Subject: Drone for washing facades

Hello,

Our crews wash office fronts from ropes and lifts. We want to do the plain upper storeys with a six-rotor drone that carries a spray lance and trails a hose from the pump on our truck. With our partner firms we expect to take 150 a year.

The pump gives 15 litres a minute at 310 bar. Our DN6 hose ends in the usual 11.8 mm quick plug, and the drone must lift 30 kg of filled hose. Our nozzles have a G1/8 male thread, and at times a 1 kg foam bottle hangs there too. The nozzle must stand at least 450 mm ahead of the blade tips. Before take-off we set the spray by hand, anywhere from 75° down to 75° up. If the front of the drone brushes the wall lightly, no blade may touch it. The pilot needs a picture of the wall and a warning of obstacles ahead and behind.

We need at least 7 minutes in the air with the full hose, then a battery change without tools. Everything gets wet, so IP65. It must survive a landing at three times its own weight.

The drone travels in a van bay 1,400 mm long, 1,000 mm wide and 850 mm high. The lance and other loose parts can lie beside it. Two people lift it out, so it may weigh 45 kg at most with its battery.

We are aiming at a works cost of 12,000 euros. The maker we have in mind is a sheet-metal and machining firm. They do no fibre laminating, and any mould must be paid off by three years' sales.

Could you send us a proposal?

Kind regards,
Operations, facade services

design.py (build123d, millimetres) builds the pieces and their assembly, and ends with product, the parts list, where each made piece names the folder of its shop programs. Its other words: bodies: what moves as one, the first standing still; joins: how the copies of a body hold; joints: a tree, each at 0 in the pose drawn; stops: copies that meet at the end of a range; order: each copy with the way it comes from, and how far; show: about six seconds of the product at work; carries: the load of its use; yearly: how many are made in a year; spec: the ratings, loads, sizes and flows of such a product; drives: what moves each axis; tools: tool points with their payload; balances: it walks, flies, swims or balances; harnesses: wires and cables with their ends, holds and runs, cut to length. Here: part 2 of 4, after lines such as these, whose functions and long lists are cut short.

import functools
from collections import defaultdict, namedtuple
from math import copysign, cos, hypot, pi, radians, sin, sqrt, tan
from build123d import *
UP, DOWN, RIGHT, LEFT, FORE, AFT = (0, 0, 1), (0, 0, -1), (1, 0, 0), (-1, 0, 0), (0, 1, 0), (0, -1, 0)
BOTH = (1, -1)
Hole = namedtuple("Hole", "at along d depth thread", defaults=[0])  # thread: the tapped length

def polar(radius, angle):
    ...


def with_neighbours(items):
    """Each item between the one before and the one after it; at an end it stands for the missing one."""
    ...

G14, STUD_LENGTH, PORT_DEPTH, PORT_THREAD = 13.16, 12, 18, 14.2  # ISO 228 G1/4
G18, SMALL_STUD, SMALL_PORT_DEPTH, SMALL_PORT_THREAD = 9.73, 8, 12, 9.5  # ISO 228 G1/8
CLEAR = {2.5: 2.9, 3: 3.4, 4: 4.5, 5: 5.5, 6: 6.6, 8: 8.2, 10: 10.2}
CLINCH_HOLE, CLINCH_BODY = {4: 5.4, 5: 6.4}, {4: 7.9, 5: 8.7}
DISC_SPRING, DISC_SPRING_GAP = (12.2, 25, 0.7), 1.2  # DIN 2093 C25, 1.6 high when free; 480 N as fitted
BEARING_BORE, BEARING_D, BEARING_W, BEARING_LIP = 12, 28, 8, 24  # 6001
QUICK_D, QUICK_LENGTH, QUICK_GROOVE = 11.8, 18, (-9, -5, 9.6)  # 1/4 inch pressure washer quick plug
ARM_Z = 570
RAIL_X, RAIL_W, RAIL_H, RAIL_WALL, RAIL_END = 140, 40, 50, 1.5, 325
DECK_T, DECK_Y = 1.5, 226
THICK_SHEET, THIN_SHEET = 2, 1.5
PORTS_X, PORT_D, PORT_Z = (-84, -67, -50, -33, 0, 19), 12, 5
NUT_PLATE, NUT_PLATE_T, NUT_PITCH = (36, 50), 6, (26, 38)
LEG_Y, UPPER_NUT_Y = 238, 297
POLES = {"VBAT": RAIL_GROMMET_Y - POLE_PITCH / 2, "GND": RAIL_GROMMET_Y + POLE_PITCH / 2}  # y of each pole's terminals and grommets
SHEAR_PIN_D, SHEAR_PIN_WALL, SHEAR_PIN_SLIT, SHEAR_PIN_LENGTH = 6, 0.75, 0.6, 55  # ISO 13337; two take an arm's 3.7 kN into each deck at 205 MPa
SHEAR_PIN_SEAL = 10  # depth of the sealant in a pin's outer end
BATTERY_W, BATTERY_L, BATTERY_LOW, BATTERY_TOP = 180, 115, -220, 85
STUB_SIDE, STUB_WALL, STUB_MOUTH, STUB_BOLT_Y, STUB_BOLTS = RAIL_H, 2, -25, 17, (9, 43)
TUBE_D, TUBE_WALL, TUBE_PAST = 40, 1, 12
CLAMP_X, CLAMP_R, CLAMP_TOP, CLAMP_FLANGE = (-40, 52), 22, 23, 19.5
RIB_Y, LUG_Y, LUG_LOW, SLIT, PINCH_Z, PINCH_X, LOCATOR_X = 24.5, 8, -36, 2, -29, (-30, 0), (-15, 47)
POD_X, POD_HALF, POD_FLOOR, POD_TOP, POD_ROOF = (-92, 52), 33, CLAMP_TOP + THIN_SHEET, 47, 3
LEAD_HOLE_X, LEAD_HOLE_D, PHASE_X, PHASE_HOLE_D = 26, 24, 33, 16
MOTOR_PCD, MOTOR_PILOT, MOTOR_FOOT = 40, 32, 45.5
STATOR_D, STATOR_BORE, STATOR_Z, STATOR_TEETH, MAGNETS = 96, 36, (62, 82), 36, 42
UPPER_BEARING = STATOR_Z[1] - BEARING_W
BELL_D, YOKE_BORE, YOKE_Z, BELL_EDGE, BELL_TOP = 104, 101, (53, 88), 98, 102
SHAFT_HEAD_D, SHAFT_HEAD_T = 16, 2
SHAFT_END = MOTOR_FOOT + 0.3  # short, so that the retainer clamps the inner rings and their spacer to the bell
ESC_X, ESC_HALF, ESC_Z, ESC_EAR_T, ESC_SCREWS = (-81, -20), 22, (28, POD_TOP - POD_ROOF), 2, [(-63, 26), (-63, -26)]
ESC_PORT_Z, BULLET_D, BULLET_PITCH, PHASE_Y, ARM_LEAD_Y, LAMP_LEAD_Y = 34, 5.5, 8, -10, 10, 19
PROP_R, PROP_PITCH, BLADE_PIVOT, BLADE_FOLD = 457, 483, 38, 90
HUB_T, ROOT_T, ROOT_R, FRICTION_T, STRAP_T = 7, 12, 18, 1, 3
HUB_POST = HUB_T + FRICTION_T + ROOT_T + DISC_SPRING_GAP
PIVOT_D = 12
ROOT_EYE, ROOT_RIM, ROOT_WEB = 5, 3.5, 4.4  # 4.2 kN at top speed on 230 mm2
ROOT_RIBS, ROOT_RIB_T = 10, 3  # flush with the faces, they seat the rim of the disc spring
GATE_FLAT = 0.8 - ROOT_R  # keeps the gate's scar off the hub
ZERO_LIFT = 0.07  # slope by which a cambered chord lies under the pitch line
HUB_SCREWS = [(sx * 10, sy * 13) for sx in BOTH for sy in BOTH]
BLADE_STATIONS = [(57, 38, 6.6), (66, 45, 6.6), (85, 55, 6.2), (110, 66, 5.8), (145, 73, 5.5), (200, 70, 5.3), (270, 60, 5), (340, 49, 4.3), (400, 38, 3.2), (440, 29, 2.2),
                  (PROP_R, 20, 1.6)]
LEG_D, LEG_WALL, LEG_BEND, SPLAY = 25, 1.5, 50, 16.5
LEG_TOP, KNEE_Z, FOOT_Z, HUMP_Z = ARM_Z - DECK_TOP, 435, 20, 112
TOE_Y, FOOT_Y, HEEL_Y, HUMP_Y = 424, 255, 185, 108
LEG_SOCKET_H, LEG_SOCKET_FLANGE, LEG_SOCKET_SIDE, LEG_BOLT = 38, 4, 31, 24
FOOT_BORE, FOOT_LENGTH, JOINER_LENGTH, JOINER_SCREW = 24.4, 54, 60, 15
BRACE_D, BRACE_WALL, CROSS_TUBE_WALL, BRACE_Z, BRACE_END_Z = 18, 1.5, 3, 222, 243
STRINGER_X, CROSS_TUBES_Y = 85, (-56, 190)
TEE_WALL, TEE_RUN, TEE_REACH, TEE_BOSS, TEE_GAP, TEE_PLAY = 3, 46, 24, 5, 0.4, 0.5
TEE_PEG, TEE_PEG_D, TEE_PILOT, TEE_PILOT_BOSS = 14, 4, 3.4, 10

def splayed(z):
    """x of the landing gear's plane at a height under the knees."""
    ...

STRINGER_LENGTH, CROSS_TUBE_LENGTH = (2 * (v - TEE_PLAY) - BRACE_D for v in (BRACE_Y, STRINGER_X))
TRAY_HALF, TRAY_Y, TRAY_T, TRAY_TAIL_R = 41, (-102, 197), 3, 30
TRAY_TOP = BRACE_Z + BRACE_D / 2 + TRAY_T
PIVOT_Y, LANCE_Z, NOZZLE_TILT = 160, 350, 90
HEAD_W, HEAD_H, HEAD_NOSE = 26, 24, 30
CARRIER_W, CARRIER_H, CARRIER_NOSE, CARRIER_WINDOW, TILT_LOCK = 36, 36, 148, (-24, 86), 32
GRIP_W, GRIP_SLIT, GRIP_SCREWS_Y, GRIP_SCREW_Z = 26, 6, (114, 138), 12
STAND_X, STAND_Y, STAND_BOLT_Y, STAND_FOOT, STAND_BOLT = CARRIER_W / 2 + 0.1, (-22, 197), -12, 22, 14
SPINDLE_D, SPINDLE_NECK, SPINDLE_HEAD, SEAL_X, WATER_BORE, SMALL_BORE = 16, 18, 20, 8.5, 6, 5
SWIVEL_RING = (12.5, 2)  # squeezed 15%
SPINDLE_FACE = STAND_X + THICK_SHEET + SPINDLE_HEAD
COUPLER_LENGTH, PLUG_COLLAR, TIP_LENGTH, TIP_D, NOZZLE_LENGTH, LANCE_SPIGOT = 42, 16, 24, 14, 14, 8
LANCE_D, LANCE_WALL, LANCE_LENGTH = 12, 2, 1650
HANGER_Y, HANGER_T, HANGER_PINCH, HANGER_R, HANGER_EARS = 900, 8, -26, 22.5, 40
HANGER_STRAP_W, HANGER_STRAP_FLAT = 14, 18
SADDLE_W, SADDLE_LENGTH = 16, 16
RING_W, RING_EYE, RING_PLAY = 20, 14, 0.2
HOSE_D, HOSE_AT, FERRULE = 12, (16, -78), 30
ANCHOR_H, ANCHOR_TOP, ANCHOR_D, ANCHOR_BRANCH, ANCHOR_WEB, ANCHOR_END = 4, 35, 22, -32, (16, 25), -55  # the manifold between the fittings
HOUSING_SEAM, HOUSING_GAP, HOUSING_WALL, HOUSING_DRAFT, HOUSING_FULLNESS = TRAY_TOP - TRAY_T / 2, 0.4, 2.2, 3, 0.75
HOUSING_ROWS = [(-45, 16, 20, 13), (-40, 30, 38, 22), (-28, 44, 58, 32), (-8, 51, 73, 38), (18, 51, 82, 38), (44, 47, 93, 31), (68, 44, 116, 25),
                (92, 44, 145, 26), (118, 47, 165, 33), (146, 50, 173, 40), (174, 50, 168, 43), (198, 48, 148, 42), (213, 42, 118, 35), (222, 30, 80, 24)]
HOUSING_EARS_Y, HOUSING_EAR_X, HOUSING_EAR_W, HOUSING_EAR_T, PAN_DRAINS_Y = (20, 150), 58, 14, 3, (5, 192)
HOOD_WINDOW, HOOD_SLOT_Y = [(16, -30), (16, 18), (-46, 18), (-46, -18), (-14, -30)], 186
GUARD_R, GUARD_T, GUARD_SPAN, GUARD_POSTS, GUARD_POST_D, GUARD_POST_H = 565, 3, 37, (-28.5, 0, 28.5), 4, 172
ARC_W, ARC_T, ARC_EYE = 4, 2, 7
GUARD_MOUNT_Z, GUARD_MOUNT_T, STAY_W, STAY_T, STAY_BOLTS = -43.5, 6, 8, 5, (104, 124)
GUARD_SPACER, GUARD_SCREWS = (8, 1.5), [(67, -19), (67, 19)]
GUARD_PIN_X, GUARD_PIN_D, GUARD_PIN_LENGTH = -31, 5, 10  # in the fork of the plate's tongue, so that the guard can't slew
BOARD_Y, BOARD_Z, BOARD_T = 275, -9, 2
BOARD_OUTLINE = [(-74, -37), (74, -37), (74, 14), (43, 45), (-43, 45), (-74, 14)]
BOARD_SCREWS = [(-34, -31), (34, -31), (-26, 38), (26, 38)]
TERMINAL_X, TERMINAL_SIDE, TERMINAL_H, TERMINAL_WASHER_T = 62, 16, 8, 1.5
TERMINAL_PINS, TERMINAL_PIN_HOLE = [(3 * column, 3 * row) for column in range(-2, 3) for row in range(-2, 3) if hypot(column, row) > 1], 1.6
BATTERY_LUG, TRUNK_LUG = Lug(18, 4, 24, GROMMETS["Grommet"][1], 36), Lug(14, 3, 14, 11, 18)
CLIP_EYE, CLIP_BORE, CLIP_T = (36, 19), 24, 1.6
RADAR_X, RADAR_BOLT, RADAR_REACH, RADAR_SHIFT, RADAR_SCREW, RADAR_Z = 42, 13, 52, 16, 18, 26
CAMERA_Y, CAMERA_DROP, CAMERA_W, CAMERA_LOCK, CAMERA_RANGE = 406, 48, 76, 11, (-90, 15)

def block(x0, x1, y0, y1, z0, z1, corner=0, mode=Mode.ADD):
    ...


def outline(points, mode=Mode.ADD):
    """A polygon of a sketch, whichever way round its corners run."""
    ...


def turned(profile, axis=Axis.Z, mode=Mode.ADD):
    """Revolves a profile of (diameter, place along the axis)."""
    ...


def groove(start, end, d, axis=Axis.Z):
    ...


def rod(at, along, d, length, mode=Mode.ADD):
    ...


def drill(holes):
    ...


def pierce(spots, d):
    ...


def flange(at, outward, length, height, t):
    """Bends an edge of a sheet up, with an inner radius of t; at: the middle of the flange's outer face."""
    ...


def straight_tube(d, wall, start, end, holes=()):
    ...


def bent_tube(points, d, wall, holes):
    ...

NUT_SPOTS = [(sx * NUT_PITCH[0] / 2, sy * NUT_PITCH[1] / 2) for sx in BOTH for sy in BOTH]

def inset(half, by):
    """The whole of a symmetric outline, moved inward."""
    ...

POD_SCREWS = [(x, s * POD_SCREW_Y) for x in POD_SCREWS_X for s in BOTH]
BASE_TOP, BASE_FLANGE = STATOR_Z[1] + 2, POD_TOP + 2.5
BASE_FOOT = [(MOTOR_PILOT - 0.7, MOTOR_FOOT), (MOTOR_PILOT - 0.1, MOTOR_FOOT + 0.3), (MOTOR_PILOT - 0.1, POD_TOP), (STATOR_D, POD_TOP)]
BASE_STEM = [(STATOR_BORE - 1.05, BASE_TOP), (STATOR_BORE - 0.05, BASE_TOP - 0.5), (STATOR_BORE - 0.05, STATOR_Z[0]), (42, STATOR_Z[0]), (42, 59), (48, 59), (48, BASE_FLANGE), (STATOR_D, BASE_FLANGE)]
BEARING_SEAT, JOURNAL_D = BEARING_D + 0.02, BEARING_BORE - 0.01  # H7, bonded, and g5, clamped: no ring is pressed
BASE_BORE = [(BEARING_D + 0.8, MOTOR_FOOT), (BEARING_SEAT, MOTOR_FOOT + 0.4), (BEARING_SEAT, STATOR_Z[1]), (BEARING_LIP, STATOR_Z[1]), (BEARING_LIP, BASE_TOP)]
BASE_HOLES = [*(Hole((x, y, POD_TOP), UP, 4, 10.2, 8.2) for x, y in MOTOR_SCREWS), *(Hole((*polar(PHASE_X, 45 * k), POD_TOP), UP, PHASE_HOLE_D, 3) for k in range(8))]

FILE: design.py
def make_motor_base():
    with BuildPart() as base:
        turned([*BASE_FOOT, *BASE_STEM[::-1], *BASE_BORE[::-1]])
        drill(BASE_HOLES)
    return base.part


OUTER_SPACER, INNER_SPACER = (25, BEARING_D - 0.2), (BEARING_BORE + 0.1, 16)  # bore and outside
SPACER_LENGTH = UPPER_BEARING - MOTOR_FOOT - BEARING_W  # the two of a motor are paired within 0.02


def make_bearing_spacer():
    return make_ring(*OUTER_SPACER, SPACER_LENGTH)


def make_inner_spacer():
    return make_ring(*INNER_SPACER, SPACER_LENGTH)


SHAFT_PRESS = 0.04
SHAFT_OUTSIDE = [(BEARING_BORE - 1, SHAFT_END), (JOURNAL_D, SHAFT_END + 0.5), (JOURNAL_D, STATOR_Z[1]), (BEARING_BORE + SHAFT_PRESS, STATOR_Z[1] + 1),
                 (BEARING_BORE + SHAFT_PRESS, BELL_TOP), (SHAFT_HEAD_D, BELL_TOP), (SHAFT_HEAD_D, BELL_TOP + SHAFT_HEAD_T)]
SHAFT_HOLE = Hole((0, 0, SHAFT_END), UP, 5, 14, 10)


def make_motor_shaft():
    with BuildPart() as shaft:
        turned([(0, SHAFT_END), *SHAFT_OUTSIDE, (0, BELL_TOP + SHAFT_HEAD_T)])
        drill([SHAFT_HOLE])
    return shaft.part


BELL_CROWN = [(44, BELL_TOP), (BELL_D - 3, BELL_EDGE), (BELL_D, BELL_EDGE - 1.5)]
BELL_SKIRT = [(16.6, STATOR_Z[1]), (16.6, 85), (YOKE_BORE - 0.06, 85), (YOKE_BORE - 0.06, YOKE_Z[1]), (BELL_D, YOKE_Z[1])]
BELL_HOLLOWS = [(20, 98, 93), (42, 98, 96), (42, 72, 98)]  # inner and outer diameter, floor
BELL_HOLES = [Hole((x, y, BELL_TOP), DOWN, 4, 9, 9) for x, y in HUB_SCREWS]
BELL_VENTS = [Hole((*polar(BELL_D / 2, 30 * k + 15), 92), (*polar(-1, 30 * k + 15), 0), 5, 5) for k in range(12)]


def make_motor_bell():
    with BuildPart() as bell:
        turned([(BEARING_BORE, BELL_TOP - 0.5), (BEARING_BORE + 1, BELL_TOP), *BELL_CROWN, *BELL_SKIRT[::-1], (BEARING_BORE, STATOR_Z[1])])
        for inner, outer, floor in BELL_HOLLOWS:
            turned([(inner, STATOR_Z[1]), (inner, floor), (outer, floor), (outer, STATOR_Z[1])], mode=Mode.SUBTRACT)
        drill(BELL_HOLES + BELL_VENTS)
    return bell.part


# Propellers

HUB_RECESS = Hole((0, 0, 0), UP, SHAFT_HEAD_D + 0.1, SHAFT_HEAD_T + 0.5)
HUB_HOLES = [*(Hole((x, y, HUB_T), DOWN, CLEAR[4], HUB_T) for x, y in HUB_SCREWS), *(Hole((s * BLADE_PIVOT, 0, HUB_POST), DOWN, 6, HUB_POST, HUB_POST) for s in BOTH)]


def make_propeller_hub():
    stop = BLADE_PIVOT - ROOT_R - 0.2
    with BuildPart() as hub:
        with BuildSketch() as plan:
            SlotCenterToCenter(2 * BLADE_PIVOT, 28)
            Circle(21)
            fillet([v for v in plan.vertices() if 10 < abs(v.X) < 20], 8)
        extrude(amount=HUB_T)
        block(-stop, stop, -7, 7, HUB_T, HUB_POST, 2)
        for s in BOTH:
            rod((s * BLADE_PIVOT, 0, 0), UP, PIVOT_D, HUB_POST)
        drill([HUB_RECESS, *HUB_HOLES])
    return hub.part


def make_hub_strap():
    with BuildPart() as strap:
        with BuildSketch():
            SlotCenterToCenter(2 * BLADE_PIVOT, 24)
            pierce([(s * BLADE_PIVOT, 0) for s in BOTH], CLEAR[6])
        extrude(amount=STRAP_T)
    return strap.part


def blade_slope(radius):
    """Rise of the chord: to the pitch outboard, easing to none at the root."""
    return min(PROP_PITCH / (2 * pi * radius) - ZERO_LIFT, 0.36, max(radius - 66, 0) / 130)


def root_plan(wall):
    """A blade's flared root, or with a wall the room in it."""
    half = [(0, ROOT_R - wall), (8 + wall / 5, ROOT_R - wall), (24 - 0.8 * wall, 22 - 1.45 * wall)]
    with BuildSketch(mode=Mode.PRIVATE) as plan:
        Circle(ROOT_R - wall)
        outline(half + [(x, -y) for x, y in reversed(half)])
    return plan.sketch


def blade(spin):
    """Along +x from its pivot; the leading edge is toward spin * y."""
    chordwise = [(1 - cos(pi * k / 8)) / 2 for k in range(9)]
    root, room = root_plan(0), root_plan(ROOT_RIM)
    with BuildPart() as wing:
        for radius, chord, thick in BLADE_STATIONS:
            def skin(u, side):
                y = chord * (0.5 - u)
                camber = 0.2 * chord * u * (1 - u) * min(blade_slope(radius) / 0.15, 1)
                return spin * y, y * blade_slope(radius) + camber + side * (1.3 * (thick - 0.3) * sqrt(u) * (1 - u) + 0.45 * u)
            with BuildSketch(Plane.YZ.offset(radius - BLADE_PIVOT)):
                with BuildLine():
                    Spline(*(skin(u, 1) for u in chordwise[:0:-1]), *(skin(u, -1) for u in chordwise))
                    Line(skin(1, -1), skin(1, 1))
                make_face()
        loft()
        extrude(root, ROOT_T / 2, both=True, taper=2)
        for s in BOTH:
            with BuildSketch(Plane((0, 0, s * ROOT_T / 2), x_dir=RIGHT, z_dir=(0, 0, -s))):  # cored alike from both faces
                add(room)
                Circle(PIVOT_D / 2 + ROOT_EYE, mode=Mode.SUBTRACT)
                with PolarLocations(ROOT_R / 2, ROOT_RIBS):
                    Rectangle(ROOT_R, ROOT_RIB_T, mode=Mode.SUBTRACT)
            extrude(amount=(ROOT_T - ROOT_WEB) / 2, taper=1.5, mode=Mode.SUBTRACT)
        with BuildSketch(Plane.XZ):
            draft = ROOT_T * tan(radians(2))
            outline([(GATE_FLAT + draft, -ROOT_T), (GATE_FLAT, 0), (GATE_FLAT + draft, ROOT_T), (-2 * ROOT_R, 0)])
        extrude(amount=ROOT_R, both=True, mode=Mode.SUBTRACT)
        drill([Hole((0, 0, ROOT_T / 2), DOWN, PIVOT_D + 0.3, ROOT_T)])
    return wing.part


def make_anticlockwise_blade():
    return blade(1)


def make_clockwise_blade():
    return blade(-1)


# Landing gear

LEG_SEAT = LEG_D + 0.2
LEG_SOCKET_HOLES = [Hole((x, y, LEG_SOCKET_FLANGE), DOWN, CLEAR[4], LEG_SOCKET_FLANGE) for x, y in NUT_SPOTS]
LEG_SOCKET_BOLT = Hole((LEG_SOCKET_SIDE / 2, 0, LEG_BOLT), LEFT, CLEAR[5], LEG_SOCKET_SIDE)


def make_leg_socket():
    with BuildPart() as socket:
        with BuildSketch():
            RectangleRounded(RAIL_W - 2, NUT_PLATE[1], 5)
        extrude(amount=LEG_SOCKET_FLANGE)
        with BuildSketch():
            RectangleRounded(LEG_SOCKET_SIDE, LEG_SOCKET_SIDE - 1, 12)
        extrude(amount=LEG_SOCKET_H)
        turned([(0, 0), (LEG_SEAT, 0), (LEG_SEAT, LEG_SOCKET_H - 0.6), (LEG_SEAT + 1.2, LEG_SOCKET_H), (0, LEG_SOCKET_H)], mode=Mode.SUBTRACT)
        drill([*LEG_SOCKET_HOLES, LEG_SOCKET_BOLT])
    return socket.part


def leg_path(side):
    """From the socket down to the joint in the foot."""
    out, down = side * (splayed(FOOT_Z) - RAIL_X), FOOT_Z - LEG_TOP
    return [(0, 0, 0), (0, 0, KNEE_Z - LEG_TOP), (out, TOE_Y - LEG_Y, down), (out, FOOT_Y - LEG_Y, down)]


def leg_holes(side):
    x, y, z = leg_path(side)[-1]
    return [Hole((LEG_D / 2, 0, -LEG_BOLT), LEFT, CLEAR[5], LEG_D), Hole((x + side * LEG_D / 2, y + JOINER_SCREW, z), (-side, 0, 0), CLEAR[4], 4)]


def make_right_hand_leg():
    return bent_tube(leg_path(1), LEG_D, LEG_WALL, leg_holes(1))


def make_left_hand_leg():
    return bent_tube(leg_path(-1), LEG_D, LEG_WALL, leg_holes(-1))


SKID_HALF = [(0, FOOT_Y, 0), (0, HEEL_Y, 0), (splayed(HUMP_Z) - splayed(FOOT_Z), HUMP_Y, HUMP_Z - FOOT_Z)]
SKID_PATH = SKID_HALF + [(x, -y, z) for x, y, z in reversed(SKID_HALF)]
SKID_HOLES = [Hole((LEG_D / 2, s * (FOOT_Y - JOINER_SCREW), 0), LEFT, CLEAR[4], 4) for s in BOTH]


def make_skid():
    return bent_tube(SKID_PATH, LEG_D, LEG_WALL, SKID_HOLES)


JOINER_D, JOINER_BORE = LEG_D - 2 * LEG_WALL - 0.3, 14
JOINER_HOLES = [Hole((JOINER_D / 2, 0, s * JOINER_SCREW), LEFT, 4, JOINER_D, JOINER_D) for s in BOTH]


def make_skid_joiner():
    with BuildPart() as joiner:
        Cylinder(JOINER_D / 2, JOINER_LENGTH)
        chamfer(joiner.edges().filter_by(GeomType.CIRCLE), 1)
        Cylinder(JOINER_BORE / 2, JOINER_LENGTH, mode=Mode.SUBTRACT)
        drill(JOINER_HOLES)
    return joiner.part


def make_foot():
    d, half = 2 * FOOT_Z, FOOT_LENGTH / 2
    ribs = [point for z in (-7, 0, 7) for point in ((d, z - 1.5), (d - 4, z - 1), (d - 4, z + 1), (d, z + 1.5))]
    with BuildPart() as foot:
        turned([(FOOT_BORE, -half), (d - 8, -half), (d, 5 - half), *ribs, (d, half - 5), (d - 8, half), (FOOT_BORE, half)])
        drill(Hole((FOOT_Z, 0, s * JOINER_SCREW), LEFT, 9, 12) for s in BOTH)
    return foot.part


BRACE_END = Vector(splayed(BRACE_END_Z), 0, BRACE_END_Z - BRACE_Z)
BRACE_WAY = Vector(cos(radians(SPLAY)), 0, sin(radians(SPLAY)))
BRACE_HALF = [tuple(BRACE_END - BRACE_WAY * (LEG_D / 2 + TEE_PLAY)), tuple(BRACE_END - BRACE_WAY * (BRACE_END.Z / BRACE_WAY.Z))]
BRACE_PATH = BRACE_HALF + [(-x, y, z) for x, y, z in reversed(BRACE_HALF)]


def leg_tee_plane(side):
    """At an end of a brace: x along the leg, y along the brace."""
    knee, toe = (Vector(p) for p in leg_path(side)[1:3])
    run = (toe - knee) * side
    return Plane((side * BRACE_END.X, 0, BRACE_END.Z), x_dir=run, z_dir=run.cross(Vector(-side * BRACE_WAY.X, 0, -BRACE_WAY.Z)))


def peg_hole(centre, across=UP):
    return Hole(tuple(Vector(centre) - Vector(across) * (BRACE_D / 2 + 1)), tuple(across), TEE_PEG_D + 0.3, BRACE_D + 2)


BRACE_HOLES = [*(Hole((RADAR_X + s * RADAR_BOLT, 0, BRACE_D / 2), DOWN, CLEAR[4], BRACE_D) for s in BOTH),
               *(peg_hole(tee.origin + tee.y_dir * (LEG_D / 2 + TEE_PLAY + TEE_PEG), tee.z_dir) for tee in map(leg_tee_plane, BOTH))]
STRINGER_HOLES = [peg_hole((s * (STRINGER_LENGTH / 2 - TEE_PEG), 0, 0)) for s in BOTH]


def make_brace():
    return bent_tube(BRACE_PATH, BRACE_D, BRACE_WALL, BRACE_HOLES)


def make_stringer():
    return straight_tube(BRACE_D, BRACE_WALL, -STRINGER_LENGTH / 2, STRINGER_LENGTH / 2, STRINGER_HOLES)


TRAY_BOLTS_X = (STAND_X + STAND_BOLT, -STAND_X - STAND_BOLT)
CROSS_TUBE_HOLES = [*(Hole((x, 0, BRACE_D / 2), DOWN, CLEAR[4], BRACE_D) for x in TRAY_BOLTS_X),
                    *(peg_hole((s * (CROSS_TUBE_LENGTH / 2 - TEE_PEG), 0, 0)) for s in BOTH)]


def make_cross_tube():
    return straight_tube(BRACE_D, CROSS_TUBE_WALL, -CROSS_TUBE_LENGTH / 2, CROSS_TUBE_LENGTH / 2, CROSS_TUBE_HOLES)


def tee_bolts(run_d):
    return [(s * (BRACE_D / 2 + 6.5), run_d / 2 + 6.5) for s in BOTH]


def tee_bores(run_d):
    with BuildPart(mode=Mode.PRIVATE) as bores:
        rod((-TEE_RUN, 0, 0), RIGHT, run_d, 2 * TEE_RUN)
        rod((0, run_d / 4, 0), FORE, BRACE_D, TEE_RUN)
    return bores.part


def tee_half(run_d):
    """Half of a clamp that holds an 18 mm tube along +y against a tube along x."""
    reach, outside = run_d / 2 + TEE_REACH, run_d + 2 * TEE_WALL
    bores = tee_bores(run_d)
    with BuildPart() as half:
        rod((-TEE_RUN / 2, 0, 0), RIGHT, outside, TEE_RUN)
        rod((0, 0, 0), FORE, BRACE_D + 2 * TEE_WALL - 0.4, reach)
        for at, height in zip(tee_bolts(run_d), (TEE_BOSS, TEE_PILOT_BOSS)):
            with BuildSketch():
                with Locations(at):
                    Circle(5.2)
            extrude(amount=height, taper=2)
        with BuildSketch(Plane.XY.offset(TEE_GAP)):
            Rectangle(TEE_RUN, 2 * reach)
        extrude(amount=outside, taper=1.5, mode=Mode.INTERSECT)
        add(bores, mode=Mode.SUBTRACT)
        rod((0, run_d / 2 + TEE_PLAY + TEE_PEG, BRACE_D / 2 + 1), DOWN, TEE_PEG_D, 3.5)
        drill(Hole((*at, 0), UP, d, TEE_PILOT_BOSS) for at, d in zip(tee_bolts(run_d), (CLEAR[4], TEE_PILOT)))
    return half.part


def make_leg_tee_half():
    return tee_half(LEG_D)


def make_tube_tee_half():
    return tee_half(BRACE_D)


# Lance and its stand

HOUSING_SCREWS = [(s * HOUSING_EAR_X, y) for s in BOTH for y in HOUSING_EARS_Y]
ANCHOR_TOWERS, ANCHOR_BOLTS = (0, ANCHOR_BRANCH), [(ANCHOR_D / 2 + 6, 0), (ANCHOR_BRANCH / 2, -16)]


def tray_plan(play=0):
    with BuildSketch(mode=Mode.PRIVATE) as plan:
        outline(inset([(TRAY_HALF, y) for y in TRAY_Y], -play))
        fillet(plan.vertices().group_by(Axis.Y)[-1], 3 + play)
        fillet(plan.vertices().group_by(Axis.Y)[0], TRAY_TAIL_R + play)
        with Locations(*((0, y) for y in HOUSING_EARS_Y)):
            SlotCenterToCenter(2 * HOUSING_EAR_X, HOUSING_EAR_W + 2 * play)
    return plan.sketch


def make_tray():
    plan = tray_plan()
    with BuildPart() as tray:
        with BuildSketch():
            add(plan)
            with Locations((0, PIVOT_Y - 20), (0, 60)):
                SlotOverall(64, 34, rotation=90, mode=Mode.SUBTRACT)
            pierce([(x, y) for x in TRAY_BOLTS_X for y in (*CROSS_TUBES_Y, STAND_BOLT_Y)] + HOUSING_SCREWS, CLEAR[4])
            pierce([(HOSE_AT[0] + x, HOSE_AT[1] + y) for x, y in ANCHOR_BOLTS], CLEAR[4])
            pierce([(HOSE_AT[0] + x, HOSE_AT[1]) for x in ANCHOR_TOWERS], ANCHOR_D + 1.4)
        extrude(amount=TRAY_T)
    return tray.part


def stand_cheek(side):
    """Flat about the lance's pivot, with its foot bent outward; x runs forward on the right cheek and back on the left."""
    low = TRAY_TOP - LANCE_Z
    back, front = (y - PIVOT_Y for y in STAND_Y)
    corners = [(back, low + 2 * THICK_SHEET), (front, low + 2 * THICK_SHEET), (front, low + 16), (18, 30), (-42, 30), (-88, -50), (back, low + 24)]
    with BuildPart() as cheek:
        with BuildSketch() as plate:
            outline([(side * x, y) for x, y in corners])
            fillet([v for v in plate.vertices() if v.Y > low / 2], 16)
            pierce([(0, 0)], SPINDLE_NECK + 0.2 if side > 0 else CLEAR[10])
            pierce([(-side * TILT_LOCK, 0)], CLEAR[8])
        extrude(amount=THICK_SHEET)
        flange((side * (back + front) / 2, low), AFT, front - back, STAND_FOOT, THICK_SHEET)
        drill(Hole((side * (y - PIVOT_Y), low, STAND_BOLT), FORE, CLEAR[4], THICK_SHEET) for y in (STAND_BOLT_Y, CROSS_TUBES_Y[1]))
    return cheek.part


@functools.cache
def housing_body(half, wall):
    """The outside of the spray unit's hood or pan, or with a wall the room in it; z counts from the seam."""
    rows, slope = [(y, width, above if half == "hood" else below) for y, width, above, below in HOUSING_ROWS], tan(radians(HOUSING_DRAFT))
    with BuildPart(mode=Mode.PRIVATE) as body:
        for before, row, after in with_neighbours(rows):
            width, height = (size - wall * hypot(1, (b - a) / (after[0] - before[0])) for a, size, b in zip(before[1:], row[1:], after[1:]))
            with BuildSketch(Plane.XZ.offset(-row[0])):
                with BuildLine():
                    for s in BOTH:
                        Bezier((s * width, 0), (s * (width - slope * HOUSING_FULLNESS * height), HOUSING_FULLNESS * height), (s * HOUSING_FULLNESS * width, height), (0, height))
                    Line((-width, 0), (width, 0))
                make_face()
        loft()
        with BuildSketch(Plane.YZ):
            back, front, top = rows[0][0] + wall, rows[-1][0] - wall, 200
            outline([(back, HOUSING_GAP / 2), (front, HOUSING_GAP / 2), (front - slope * top, top), (back + slope * top, top)])
        extrude(amount=2 * TRAY_HALF, both=True, mode=Mode.INTERSECT)
    return body.part


def tray_room():
    """The tray's ears and its tail pass through the seam."""
    return extrude(tray_plan(0.6), TRAY_T / 2, taper=8, mode=Mode.PRIVATE)


def housing_half(half, openings):
    outside, room, tray = housing_body(half, 0), housing_body(half, HOUSING_WALL), tray_room()
    with BuildPart() as shell:
        add(outside)
        with BuildSketch(Plane.XY.offset(TRAY_T / 2)), Locations(*((0, y) for y in HOUSING_EARS_Y)):
            SlotCenterToCenter(2 * HOUSING_EAR_X, HOUSING_EAR_W)
        extrude(amount=HOUSING_EAR_T, taper=HOUSING_DRAFT)
        add([room, tray, *openings], mode=Mode.SUBTRACT)
        drill(Hole((*at, 0), UP, CLEAR[4], 2 * HOUSING_EAR_T) for at in HOUSING_SCREWS)
    return shell.part


def hood_window(side):
    """To the spindle and the lock bolt."""
    with BuildSketch(Plane((side * STAND_X, PIVOT_Y, LANCE_Z - HOUSING_SEAM), x_dir=(0, side, 0), z_dir=(side, 0, 0))) as window:
        outline([(side * y, z) for y, z in HOOD_WINDOW])
        fillet(window.vertices(), 12)
    return extrude(window.sketch, 2 * TRAY_HALF, taper=-1)


def make_spray_hood():
    with BuildPart() as slot:  # for the carrier's nose
        with BuildSketch(), Locations((0, HOOD_SLOT_Y)):
            RectangleRounded(CARRIER_W, CARRIER_NOSE, 5, align=(Align.CENTER, Align.MIN))
        extrude(amount=200, taper=-1)
    return housing_half("hood", [slot.part, *map(hood_window, BOTH)])


def pan_notch():
    """For the front cross tube."""
    half, depth = BRACE_D / 2 + 0.5, HOUSING_SEAM - BRACE_Z + BRACE_D / 2 + 0.5
    with BuildSketch(Plane.YZ) as notch:
        outline([(CROSS_TUBES_Y[1] + y, z) for y, z in inset([(half + 1.5, 0), (half, depth)], 0)])
        fillet(notch.vertices().group_by(Axis.Y)[-1], BRACE_D / 2)
    return extrude(notch.sketch, 2 * TRAY_HALF, both=True)


def make_spray_pan():
    with BuildPart() as drains:
        for y in PAN_DRAINS_Y:
            rod((0, y, 0), UP, 5, 60)
    return housing_half("pan", [pan_notch(), drains.part])


def make_right_cheek():
    return stand_cheek(1)


def make_left_cheek():
    return stand_cheek(-1)


CARRIER_FLOOR, CARRIER_FLOOR_END = -HEAD_H / 2 - 0.1, 12
CARRIER_JOURNALS = {1: SPINDLE_NECK, -1: SPINDLE_D}
TILT_LOCK_HOLE = Hole((CARRIER_W / 2, -TILT_LOCK, 0), LEFT, CLEAR[8], CARRIER_W)
GRIP_BORE = Hole((0, CARRIER_NOSE, 0), AFT, LANCE_D + 0.1, CARRIER_NOSE - CARRIER_WINDOW[1] + 1)
GRIP_HOLES = [*(Hole((GRIP_W / 2, y, GRIP_SCREW_Z), LEFT, CLEAR[5], GRIP_W / 2) for y in GRIP_SCREWS_Y),
              *(Hole((-GRIP_W / 2, y, GRIP_SCREW_Z), RIGHT, 5, GRIP_W / 2, GRIP_W / 2) for y in GRIP_SCREWS_Y)]


def carrier_side():
    top, tail = CARRIER_H / 2, -TILT_LOCK - 10
    with BuildSketch(mode=Mode.PRIVATE) as side:
        outline([(tail, -10), (-20, -top), (14, -top), (CARRIER_WINDOW[1], -13), (CARRIER_NOSE, -11), (CARRIER_NOSE, top), (-20, top), (tail, 10)])
        fillet([v for v in side.vertices() if v.X < 0], 6)
        with Locations((HEAD_NOSE + COUPLER_LENGTH / 2, 0)):  # for the fingers on the coupler's sleeve
            SlotOverall(COUPLER_LENGTH + 8, 17, mode=Mode.SUBTRACT)
    return side.sketch


def carrier_plan():
    with BuildSketch(mode=Mode.PRIVATE) as plan:
        outline(inset([(CARRIER_W / 2, -2 * TILT_LOCK), (CARRIER_W / 2, CARRIER_WINDOW[1] + 4), (GRIP_W / 2, CARRIER_WINDOW[1] + 18), (GRIP_W / 2, CARRIER_NOSE)], 0))
        fillet([v for v in plan.vertices() if 0 < v.Y < CARRIER_NOSE], 10)
    return plan.sketch


def carrier_window(start):
    with BuildSketch(mode=Mode.PRIVATE) as window:
        with Locations((0, (start + CARRIER_WINDOW[1]) / 2)):
            RectangleRounded(HEAD_W + 0.2, CARRIER_WINDOW[1] - start, 6.5)
    return window.sketch


def make_lance_carrier():
    """Bolted level between the cheeks, it grips the lance ahead of its weld, so that plug, coupler and head bear only the water."""
    side, plan, pocket, window = carrier_side(), carrier_plan(), carrier_window(CARRIER_WINDOW[0]), carrier_window(CARRIER_FLOOR_END)
    with BuildPart() as carrier:
        extrude(Plane.YZ * side, CARRIER_W / 2, both=True)
        extrude(plan, CARRIER_H, both=True, mode=Mode.INTERSECT)
        extrude(Plane.XY.offset(CARRIER_FLOOR) * pocket, CARRIER_H, mode=Mode.SUBTRACT)
        extrude(window, CARRIER_H, both=True, mode=Mode.SUBTRACT)
        block(-GRIP_SLIT / 2, GRIP_SLIT / 2, CARRIER_WINDOW[1], CARRIER_NOSE, 0, CARRIER_H, mode=Mode.SUBTRACT)
        drill([TILT_LOCK_HOLE, GRIP_BORE, *GRIP_HOLES, *(Hole((0, 0, 0), (s, 0, 0), d, CARRIER_W) for s, d in CARRIER_JOURNALS.items())])
    return carrier.part


# The O-rings enter by a lead-in of 20 degrees and pass the port in a recess with such flanks
HEAD_BORE_HALF = [(SPINDLE_D + 1.2, HEAD_W / 2), (SPINDLE_D, HEAD_W / 2 - 1.6), (SPINDLE_D, 5.1), (SPINDLE_D + 1.2, 3.5)]
HEAD_BORE = HEAD_BORE_HALF + [(d, -x) for d, x in reversed(HEAD_BORE_HALF)]
HEAD_PORT = [Hole((0, HEAD_NOSE, 0), AFT, G14, PORT_DEPTH, PORT_THREAD), Hole((0, HEAD_NOSE, 0), AFT, WATER_BORE, HEAD_NOSE - 4)]


def make_swivel_head():
    with BuildPart() as head:
        with BuildSketch(Plane.YZ) as side:
            outline([(-HEAD_H / 2, -HEAD_H / 2), (HEAD_NOSE, -HEAD_H / 2), (HEAD_NOSE, HEAD_H / 2), (-HEAD_H / 2, HEAD_H / 2)])
            fillet([v for v in side.vertices() if v.X < 0], 5)
        extrude(amount=HEAD_W / 2, both=True)
        turned([(0, HEAD_W / 2), *HEAD_BORE, (0, -HEAD_W / 2)], Axis.X, Mode.SUBTRACT)
        drill(HEAD_PORT)
    return head.part


SPINDLE_TIP, SPINDLE_FLATS, FLATS_LENGTH, SPINDLE_STEP = -STAND_X - 18, 19, 10, HEAD_W / 2 + 0.3
SPINDLE_OUTSIDE = [(8, SPINDLE_TIP), (10, SPINDLE_TIP + 1), (10, -STAND_X), (SPINDLE_D - 1.05, -STAND_X), (SPINDLE_D - 0.05, 0.5 - STAND_X),
                   (SPINDLE_D - 0.05, SPINDLE_STEP), (SPINDLE_NECK - 1.05, SPINDLE_STEP), (SPINDLE_NECK - 0.05, SPINDLE_STEP + 0.5),
                   (SPINDLE_NECK - 0.05, SPINDLE_FACE - SPINDLE_HEAD), (22, SPINDLE_FACE - SPINDLE_HEAD), (22, SPINDLE_FACE)]

SPINDLE_GROOVES = [*((s * SEAL_X - 1.3, s * SEAL_X + 1.3, SWIVEL_RING[0] + 0.1) for s in BOTH), (-3.5, 3.5, 13)]  # O-rings, water
SPINDLE_PORT = [Hole((SPINDLE_FACE, 0, 0), LEFT, G14, PORT_DEPTH, PORT_THREAD), Hole((SPINDLE_FACE, 0, 0), LEFT, WATER_BORE, SPINDLE_FACE + 4)]
SPINDLE_CROSS_HOLE = Hole((0, SPINDLE_D / 2, 0), AFT, 5, SPINDLE_D)


def make_swivel_spindle():
    with BuildPart() as spindle:
        turned([(0, SPINDLE_TIP), *SPINDLE_OUTSIDE, (0, SPINDLE_FACE)], Axis.X)
        for start, end, d in SPINDLE_GROOVES:
            groove(start, end, d, Axis.X)
        with Locations(*((SPINDLE_FACE, 0, s * SPINDLE_FLATS) for s in BOTH)):
            Box(2 * FLATS_LENGTH, SPINDLE_FLATS, SPINDLE_FLATS, mode=Mode.SUBTRACT)
        drill([*SPINDLE_PORT, SPINDLE_CROSS_HOLE])
    return spindle.part


QUICK_PLUG = [(QUICK_D - 2, -QUICK_LENGTH), (QUICK_D, 1 - QUICK_LENGTH), (QUICK_D, 0)]
LANCE_BORE = LANCE_D - 2 * LANCE_WALL
PLUG_NOSE = [*QUICK_PLUG, (LANCE_D, 2)]
PLUG_SPIGOT = [(LANCE_BORE - 1, PLUG_COLLAR), (LANCE_BORE - 0.3, PLUG_COLLAR - 0.5), (LANCE_BORE - 0.3, PLUG_COLLAR - LANCE_SPIGOT), (LANCE_D, PLUG_COLLAR - LANCE_SPIGOT)]


def make_lance_plug():
    with BuildPart() as plug:
        turned([(SMALL_BORE, -QUICK_LENGTH), *PLUG_NOSE, *PLUG_SPIGOT[::-1], (SMALL_BORE, PLUG_COLLAR)])
        groove(*QUICK_GROOVE)
    return plug.part


def make_lance_tube():
    return straight_tube(LANCE_D, LANCE_WALL, 0, LANCE_LENGTH)


TIP_OUTSIDE = [(LANCE_BORE - 1, 0), (LANCE_BORE - 0.3, 0.5), (LANCE_BORE - 0.3, LANCE_SPIGOT), (LANCE_D, LANCE_SPIGOT), (TIP_D, LANCE_SPIGOT + 4), (TIP_D, TIP_LENGTH)]
TIP_PORT = Hole((0, 0, TIP_LENGTH), DOWN, G18, SMALL_PORT_DEPTH, SMALL_PORT_THREAD)


def make_lance_tip():
    with BuildPart() as tip:
        turned([(SMALL_BORE, 0), *TIP_OUTSIDE, (SMALL_BORE, TIP_LENGTH)])
        drill([TIP_PORT])
    return tip.part


HANGER_BOLT = Hole((HANGER_EARS / 2, HANGER_PINCH, HANGER_T / 2), LEFT, CLEAR[4], HANGER_EARS)


def make_lance_hanger():
    """A slit ring on the front arm; its pinch bolt carries the two straps."""
    with BuildPart() as hanger:
        with BuildSketch() as plate:
            outline(inset([(HANGER_EARS / 2, HANGER_PINCH - 8), (HANGER_EARS / 2, 0)], 0))
            fillet(plate.vertices().group_by(Axis.Y)[0], 2)
            Circle(HANGER_R)
            Circle(TUBE_D / 2, mode=Mode.SUBTRACT)
            with Locations((0, HANGER_PINCH)):
                Rectangle(8, 20, mode=Mode.SUBTRACT)
        extrude(amount=HANGER_T)
        drill([HANGER_BOLT])
    return hanger.part


STRAP_SPAN, STRAP_CRANK = ARM_Z + HANGER_PINCH - LANCE_Z - RING_EYE, (HANGER_EARS - RING_W) / 2
STRAP_PATH = [(0, THICK_SHEET / 2), (HANGER_STRAP_FLAT, THICK_SHEET / 2), *((STRAP_SPAN - x, THICK_SHEET / 2 - STRAP_CRANK) for x in (HANGER_STRAP_FLAT, 0))]


def strap_plan(span):
    with BuildSketch(mode=Mode.PRIVATE) as plan:
        with Locations((span / 2, 0)):
            SlotCenterToCenter(span, HANGER_STRAP_W)
        pierce([(0, 0), (span, 0)], CLEAR[4])
    return plan.sketch


def make_hanger_strap():
    """x runs down from the hanger's bolt to the ring's, z outward."""
    plan = strap_plan(STRAP_SPAN)
    with BuildPart() as strap:
        with BuildSketch(Plane.XZ):
            middle = [(-HANGER_STRAP_W, STRAP_PATH[0][1]), *STRAP_PATH[1:3], (STRAP_SPAN + HANGER_STRAP_W, STRAP_PATH[3][1])]
            outline([(x, z + s * THICK_SHEET / 2) for s in BOTH for x, z in middle[::s]])
        extrude(amount=HANGER_STRAP_W, both=True)
        extrude(plan, HANGER_EARS, both=True, mode=Mode.INTERSECT)
    return strap.part


def saddle_section(play=0):
    """Square above and round below, so that the lance enters its ring only upright."""
    side = SADDLE_W + 2 * play
    with BuildSketch(mode=Mode.PRIVATE) as section:
        Rectangle(side, side)
        fillet(section.vertices().group_by(Axis.Y)[0], SADDLE_W / 2 - 1 + play)
        fillet(section.vertices().group_by(Axis.Y)[-1], 3 + play)
    return section.sketch


def make_lance_saddle():
    """Bonded on the lance, which runs along z."""
    section = saddle_section()
    with BuildPart() as saddle:
        extrude(section, SADDLE_LENGTH / 2, both=True)
        rod((0, 0, -SADDLE_LENGTH), UP, LANCE_D + 0.2, 2 * SADDLE_LENGTH, Mode.SUBTRACT)
    return saddle.part


def make_lance_ring():
    """Closed round the saddle and screwed between the straps; the lance is pushed through it along z."""
    room = saddle_section(RING_PLAY)
    with BuildPart() as ring:
        with BuildSketch() as section:
            outline(inset([(RING_W / 2, -RING_W / 2), (RING_W / 2, RING_EYE + 5)], 0))
            fillet(section.vertices().group_by(Axis.Y)[0], RING_W / 2 - 1)
            fillet(section.vertices().group_by(Axis.Y)[-1], 3)
        extrude(amount=SADDLE_LENGTH / 2, both=True)
        extrude(room, SADDLE_LENGTH, both=True, mode=Mode.SUBTRACT)
        drill([Hole((RING_W / 2, RING_EYE, 0), LEFT, CLEAR[4], RING_W)])
    return ring.part


ANCHOR_BOLT_HOLES = [Hole((*at, ANCHOR_H), DOWN, CLEAR[4], ANCHOR_H) for at in ANCHOR_BOLTS]
ANCHOR_PORTS = {along: [Hole((x, 0, z), along, G14, PORT_DEPTH, PORT_THREAD) for x in ANCHOR_TOWERS] for z, along in ((ANCHOR_TOP, DOWN), (0, UP))}
ANCHOR_GALLERY = [Hole((ANCHOR_END, 0, ANCHOR_TOP / 2), RIGHT, *size) for size in ((G18, SMALL_PORT_DEPTH, SMALL_PORT_THREAD), (WATER_BORE, -ANCHOR_END - 3))]


def anchor_flange():
    with BuildSketch(mode=Mode.PRIVATE) as plan:
        outline([(ANCHOR_END, -ANCHOR_WEB[0] / 2 - 3), (ANCHOR_BRANCH - 4, -22), (4, -22), (23, -8), (23, 13), (ANCHOR_END, 13)])
        fillet(plan.vertices(), 4)
    return plan.sketch


def make_hose_anchor():
    """The inlet manifold. One tower takes the hanging hose's coupler from below and the elbow to the lance from above, the other the relief valve and the gauge."""
    plan, (width, height) = anchor_flange(), ANCHOR_WEB
    with BuildPart() as anchor:
        extrude(plan, ANCHOR_H)
        with BuildSketch() as web:
            with Locations((ANCHOR_END / 2, 0)):
                Rectangle(-ANCHOR_END, width)
            with Locations(*((x, 0) for x in ANCHOR_TOWERS)):
                Circle(ANCHOR_D / 2)
            fillet([v for v in web.vertices() if v.X > ANCHOR_END + 1 and abs(v.Y) > 1], 6.5)
        extrude(amount=height)
        for x in ANCHOR_TOWERS:
            rod((x, 0, 0), UP, ANCHOR_D - 1, ANCHOR_TOP)
        drill([*ANCHOR_PORTS[DOWN], *ANCHOR_PORTS[UP], *ANCHOR_GALLERY, *ANCHOR_BOLT_HOLES])
    return anchor.part


# Propeller guard

def make_guard_arc():
    eyes = [polar(GUARD_R, angle) for angle in GUARD_POSTS]
    with BuildPart() as arc:
        with BuildSketch():
            with BuildLine(mode=Mode.PRIVATE) as middle:
                CenterArc((0, 0), GUARD_R, -GUARD_SPAN, 2 * GUARD_SPAN)
            SlotArc(middle.edge(), ARC_W)
            with Locations(*eyes):
                Circle(ARC_EYE / 2)
            pierce(eyes, CLEAR[2.5])
        extrude(amount=ARC_T)
    return arc.part


STAY_HOLES = [*(Hole((x, 0, STAY_T), DOWN, CLEAR[3], STAY_T) for x in STAY_BOLTS), Hole((GUARD_R, 0, STAY_T), DOWN, CLEAR[2.5], STAY_T)]


def make_guard_stay():
    with BuildPart() as stay:
        with BuildSketch():
            with Locations(((STAY_BOLTS[0] + GUARD_R) / 2, 0)):
                SlotCenterToCenter(GUARD_R - STAY_BOLTS[0], STAY_W)
        extrude(amount=STAY_T)
        drill(STAY_HOLES)
    return stay.part


GUARD_POST_HOLES = [Hole((0, 0, 0), UP, 2.5, 9, 7), Hole((0, 0, GUARD_POST_H), DOWN, 2.5, 9, 7)]


def make_guard_post():
    with BuildPart() as post:
        rod((0, 0, 0), UP, GUARD_POST_D, GUARD_POST_H)
        drill(GUARD_POST_HOLES)
    return post.part


GUARD_MOUNT_HOLES = [Hole((x, y, 0), UP, 5, GUARD_MOUNT_T, GUARD_MOUNT_T) for x, y in GUARD_SCREWS]
GUARD_PIN_SEAT = Hole((GUARD_PIN_X, 0, 0), UP, GUARD_PIN_D - 0.02, GUARD_MOUNT_T)


def make_guard_mount():
    with BuildPart() as mount:
        with BuildSketch() as plan:
            outline([(-38, -36), (50, -36), (77, -24), (77, 24), (50, 36), (-38, 36)])
            fillet(plan.vertices(), 8)
            with Locations((12, 0)):
                RectangleRounded(72, 44, 12, mode=Mode.SUBTRACT)
            pierce(POD_SCREWS, CLEAR[4])
        extrude(amount=GUARD_MOUNT_T)
        drill([*GUARD_MOUNT_HOLES, GUARD_PIN_SEAT])
    return mount.part


def make_guard_plate():
    tip, root = GUARD_PIN_X - 8, GUARD_SCREWS[1][1] - CLEAR[5] / 2  # of the tongue
    with BuildPart() as plate:
        with BuildSketch() as plan:
            outline([(54, -27), (112, -70), (135, 0), (112, 70), (54, 27)])
            fillet(plan.vertices(), 6)
            with Locations(*((x - 15, y) for x, y in GUARD_SCREWS)):
                SlotCenterToCenter(30, CLEAR[5], mode=Mode.SUBTRACT)
            outline([(54, -root), (tip, -9), (tip, -5), (tip + 6, 0), (tip, 5), (tip, 9), (54, root)])
            with Locations((GUARD_PIN_X - 4, 0)):
                SlotCenterToCenter(10, GUARD_PIN_D + 0.2, mode=Mode.SUBTRACT)
            pierce([polar(r, angle) for r in STAY_BOLTS for angle in GUARD_POSTS], CLEAR[3])
            pierce([polar(STAY_BOLTS[0], angle / 2) for angle in GUARD_POSTS[::2]], 26)
        extrude(amount=GUARD_T)
    return plate.part


GUARD_SPACER_LENGTH = CLAMP_FLANGE - GUARD_MOUNT_Z - GUARD_MOUNT_T


def make_guard_spacer():
    return straight_tube(*GUARD_SPACER, 0, GUARD_SPACER_LENGTH)


# Brackets and board

def make_radar_bracket():
    edge, half = RADAR_REACH - 2 * THICK_SHEET, RADAR_SCREW + 8
    with BuildPart() as bracket:
        with BuildSketch() as foot:
            outline([(-20, -9), (20, -9), (20, 16), (RADAR_SHIFT + half, 36), (RADAR_SHIFT + half, edge), (RADAR_SHIFT - half, edge), (RADAR_SHIFT - half, 36), (-20, 16)])
            fillet([v for v in foot.vertices() if v.Y < 40], 4)
            pierce([(s * RADAR_BOLT, 0) for s in BOTH], CLEAR[4])
        extrude(amount=THICK_SHEET)
        flange((RADAR_SHIFT, RADAR_REACH), FORE, 2 * half, RADAR_Z + 10, THICK_SHEET)
        drill(Hole((RADAR_SHIFT + s * RADAR_SCREW, RADAR_REACH, RADAR_Z), AFT, CLEAR[4], THICK_SHEET) for s in BOTH)
    return bracket.part


def make_camera_bracket():
    half, depth = CAMERA_W / 2 + THIN_SHEET, 46
    with BuildPart() as bracket:
        with BuildSketch():
            Rectangle(2 * half - 4 * THIN_SHEET, depth)
            pierce([(sx * STUB_BOLT_Y, sy * (STUB_BOLTS[1] - STUB_BOLTS[0]) / 2) for sx in BOTH for sy in BOTH], CLEAR[4])
            pierce([(s * STUB_BOLT_Y, 0) for s in BOTH], SHEAR_PIN_D + 1)  # room for the ends of the front arm's pins
        extrude(amount=THIN_SHEET)
        for s in BOTH:
            flange((s * half, 0), (s, 0, 0), depth, CAMERA_DROP + 18, THIN_SHEET)
        with BuildSketch(Plane.YZ) as ear:
            outline(inset([(depth / 2, 0), (depth / 2, 12), (17, CAMERA_DROP + 16)], 0))
            fillet(ear.vertices().group_by(Axis.Y)[-1], 14)
            pierce([(0, CAMERA_DROP)], 4.2)
            with BuildLine(mode=Mode.PRIVATE) as track:
                CenterArc((0, CAMERA_DROP), CAMERA_LOCK, 180 - CAMERA_RANGE[1], CAMERA_RANGE[1] - CAMERA_RANGE[0])
            SlotArc(track.edge(), 3.3, mode=Mode.SUBTRACT)
        extrude(amount=half, both=True, mode=Mode.INTERSECT)
    return bracket.part


def make_distribution_board():
    with BuildPart() as board:
        with BuildSketch():
            outline(BOARD_OUTLINE)
            pierce(BOARD_SCREWS, 3.2)
            pierce([(s * TERMINAL_X + x, pole - BOARD_Y + y) for s in BOTH for pole in POLES.values() for x, y in TERMINAL_PINS], TERMINAL_PIN_HOLE)
        extrude(amount=BOARD_T)
    return board.part


# Bought parts

def hexagon(across, z0, z1, mode=Mode.ADD):
    with BuildSketch(Plane.XY.offset(z0)) as flats:
        RegularPolygon(across / 2, 6, major_radius=False)
    extrude(flats.sketch, z1 - z0, mode=mode)


def shank(d, length):
    return [(0, -length), (0.76 * d, -length), (d, 0.12 * d - length), (d, 0)]


def make_cap_screw(d, length):
    head, key = {3: (5.5, 2.5), 4: (7, 3), 5: (8.5, 4), 6: (10, 5), 8: (13, 6)}[d]
    with BuildPart() as screw:
        turned([*shank(d, length), (head, 0), (head, 0.9 * d), (0.9 * head, d), (0, d)])
        hexagon(key, 0.45 * d, d, Mode.SUBTRACT)
    return screw.part


def make_button_screw(d, length):
    with BuildPart() as screw:
        turned([*shank(d, length), (1.9 * d, 0), (1.9 * d, 0.12 * d), (d, 0.55 * d), (0, 0.55 * d)])
        hexagon((d + 1) / 2, 0.2 * d, d, Mode.SUBTRACT)
    return screw.part


def make_thumb_screw(d, length):
    with BuildPart() as screw:
        turned([*shank(d, length), (2 * d, 0), (2 * d, 1.5 * d), (4 * d, 1.5 * d), (4 * d, 2.3 * d), (0, 2.3 * d)])
    return screw.part


def make_lock_nut(d):
    across, flats, height = {3: (5.5, 2.4, 4), 4: (7, 3.2, 5), 5: (8, 4.7, 6.2), 8: (13, 6.8, 9.2), 10: (16, 8.4, 11.4)}[d]
    with BuildPart() as nut:
        hexagon(across, 0, flats)
        turned([(0, flats), (0.94 * across, flats), (0.8 * across, height), (0, height)])
        rod((0, 0, 0), UP, d, height, Mode.SUBTRACT)
    return nut.part


def make_hexagon_nut(d, across, height):
    with BuildPart() as nut:
        hexagon(across, 0, height)
        rod((0, 0, 0), UP, d, height, Mode.SUBTRACT)
    return nut.part


def make_ring(bore, d, height):
    with BuildPart() as ring:
        turned([(bore, 0), (d, 0), (d, height), (bore, height)])
    return ring.part


def make_disc_spring():
    (bore, d, t), height = DISC_SPRING, DISC_SPRING_GAP + 0.2
    with BuildPart() as spring:
        turned([(d, 0), (d, t), (bore, height), (bore, height - t), (d - 1, 0)])
    return spring.part


def make_clinch_nut(d):
    with BuildPart() as nut:
        turned([(d, -0.9), (CLINCH_HOLE[d], -0.9), (CLINCH_HOLE[d], 0), (CLINCH_BODY[d], 0), (CLINCH_BODY[d], 2), (d, 2)])
    return nut.part


def make_rivet_nut():
    with BuildPart() as nut:
        turned([(4, -9), (6, -9), (6, 0), (9, 0), (9, 0.5), (4, 0.5)])
    return nut.part


def make_dowel(d, length):
    with BuildPart() as pin:
        rod((0, 0, 0), UP, d, length)
        chamfer(pin.edges().filter_by(GeomType.CIRCLE), d / 10)
    return pin.part


def make_shear_pin():
    d, bore, length = SHEAR_PIN_D + 0.04, SHEAR_PIN_D - 2 * SHEAR_PIN_WALL, SHEAR_PIN_LENGTH  # 6.4 across when free
    with BuildPart() as pin:
        turned([(bore, 0), (d - 0.6, 0), (d, 1), (d, length - 1), (d - 0.6, length), (bore, length)])
        block(0, d, -SHEAR_PIN_SLIT / 2, SHEAR_PIN_SLIT / 2, 0, length, mode=Mode.SUBTRACT)
    return pin.part


def make_pin_sealant():
    with BuildPart() as sealant:
        rod((0, 0, 0), UP, SHEAR_PIN_D - 2 * SHEAR_PIN_WALL, SHEAR_PIN_SEAL)
        block(0, SHEAR_PIN_D / 2, -SHEAR_PIN_SLIT / 2, SHEAR_PIN_SLIT / 2, 0, SHEAR_PIN_SEAL)
    return sealant.part


def make_power_terminal():
    half = TERMINAL_SIDE / 2
    with BuildPart() as terminal:
        block(-half, half, -half, half, 0, TERMINAL_H, 1)
        for pin in TERMINAL_PINS:
            rod((*pin, 0), DOWN, TERMINAL_PIN_HOLE - 0.2, BOARD_T + 1)
        drill([Hole((0, 0, 0), UP, 6, TERMINAL_H)])
    return terminal.part


def lug_palm(lug):
    block(-lug.width / 2, lug.reach + 4, -lug.width / 2, lug.width / 2, 0, lug.t, lug.width / 2 - 1)
    drill([Hole((0, 0, 0), UP, 6.4, lug.t)])


def make_trunk_lug():
    with BuildPart() as lug:
        lug_palm(TRUNK_LUG)
        rod((TRUNK_LUG.reach, 0, TRUNK_LUG.d / 2 + 0.1), RIGHT, TRUNK_LUG.d, TRUNK_LUG.length)
    return lug.part


def make_battery_lug():
    with BuildPart() as lug:
        lug_palm(BATTERY_LUG)
        rod((BATTERY_LUG.reach, 0, BATTERY_LUG.t), DOWN, BATTERY_LUG.d, BATTERY_LUG.length)
    return lug.part


def make_o_ring(bore, cord):
    with BuildPart() as ring:
        Torus((bore + cord) / 2, cord / 2)
    return ring.part


def make_grommet(hole, bore):
    with BuildPart() as grommet:
        turned([(bore, -3), (hole, -3), (hole + 2, -DECK_T / 2), (hole, -DECK_T / 2), (hole, DECK_T / 2), (hole + 5, DECK_T / 2), (hole + 4, 3), (bore, 3)])
    return grommet.part


def make_phase_grommet():
    hole, bore, low = PHASE_HOLE_D, 13, POD_TOP - POD_ROOF
    with BuildPart() as grommet:
        turned([(bore, low - 1.5), (hole + 4, low - 1.5), (hole + 4, low), (hole, low), (hole, BASE_FLANGE), (hole + 1.6, BASE_FLANGE), (hole - 1, BASE_FLANGE + 2), (bore, BASE_FLANGE + 2)])
    return grommet.part


def make_cable_clip():
    x, low = CLIP_EYE[0], CLIP_EYE[1] - CLIP_BORE / 2
    with BuildPart() as clip:
        with BuildSketch(Plane.XZ):
            outline([(-6, 0), (x - 12, 0), (x, low - 1), (x - 10, low + 2), (x - 15, CLIP_T), (-6, CLIP_T)])
            with Locations(CLIP_EYE):
                Circle(CLIP_BORE / 2 + 2.5)
                Circle(CLIP_BORE / 2, mode=Mode.SUBTRACT)
        extrude(amount=6, both=True)
        drill([Hole((0, 0, 0), UP, 5.3, CLIP_T)])
    return clip.part


def make_port_plug():
    with BuildPart() as plug:
        turned([(0, 3), (11, 3), (15, 1), (15, 0), (PORT_D, 0), (PORT_D, -THICK_SHEET), (PORT_D + 0.6, -2.6), (PORT_D - 0.6, -7), (PORT_D - 1.4, -7), (PORT_D - 0.8, 2), (0, 2)])
        with Locations((0, 0, -4)), PolarLocations(0, 4, angular_range=180):
            Box(16, 1.5, 7, mode=Mode.SUBTRACT)
    return plug.part


def make_stator():
    low, high = STATOR_Z
    with BuildPart() as stator:
        with BuildSketch(Plane.XY.offset(low)):
            Circle(35)
            Circle(STATOR_BORE / 2, mode=Mode.SUBTRACT)
            pierce([polar(26, 45 * k + 22.5) for k in range(8)], 10)
            with PolarLocations(41, STATOR_TEETH):
                Rectangle(14, 3.4)
        extrude(amount=high - low)
        with Locations((0, 0, (low + high) / 2)), PolarLocations(41, STATOR_TEETH):  # coils
            Box(10, 5.8, high - low + 8)
    return stator.part


def make_magnet_ring():
    with BuildPart() as ring:
        turned([(YOKE_BORE, YOKE_Z[0]), (BELL_D, YOKE_Z[0]), (BELL_D, YOKE_Z[1]), (YOKE_BORE, YOKE_Z[1])])
        with Locations((0, 0, sum(STATOR_Z) / 2)), PolarLocations(STATOR_D / 2 + 1.8, MAGNETS):
            Box(2.4, 6, STATOR_Z[1] - STATOR_Z[0])
    return ring.part


def make_speed_controller():
    (x, y), top = ESC_SCREWS[0], ESC_Z[1]
    with BuildPart() as controller:
        block(*ESC_X, -ESC_HALF, ESC_HALF, *ESC_Z, 1)
        block(x - 5, x + 5, -y - 4, y + 4, top - ESC_EAR_T, top, 3)  # ears of the heat spreader
        for s in BOTH:
            rod((-73, s * 8, top), UP, 13, 10)  # capacitors
        drill(Hole((*at, top), DOWN, CLEAR[3], ESC_EAR_T) for at in ESC_SCREWS)
        drill(Hole((ESC_X[1], PHASE_Y + k * BULLET_PITCH, ESC_PORT_Z), LEFT, BULLET_D, 8) for k in (-1, 0, 1))
    return controller.part


LAMP_BACK = 42


def make_lamp():
    face = CLAMP_X[1]
    with BuildPart() as lamp:
        turned([(0, LAMP_BACK), (TUBE_D - 0.2, LAMP_BACK), (TUBE_D - 0.2, face), (44, face), (42, face + 24), (0, face + 24)], Axis.X)
        fillet(lamp.edges().group_by(Axis.X)[-1], 8)
        groove(face + 6, face + 7, 42, Axis.X)  # seam of the lens
        with BuildSketch(Plane.YZ.offset(face + 24)), PolarLocations(8, 3, 90):  # a lens over each LED
            Circle(4)
        extrude(amount=1.2, taper=50)
        drill(Hole((LOCATOR_X[1], s * TUBE_D / 2, 0), (0, -s, 0), 3.1, 3) for s in BOTH)
    return lamp.part


BATTERY_PLUG_Y, BATTERY_PLUG_Z, LID_X = -20, 62, BATTERY_W / 2 + 1.5
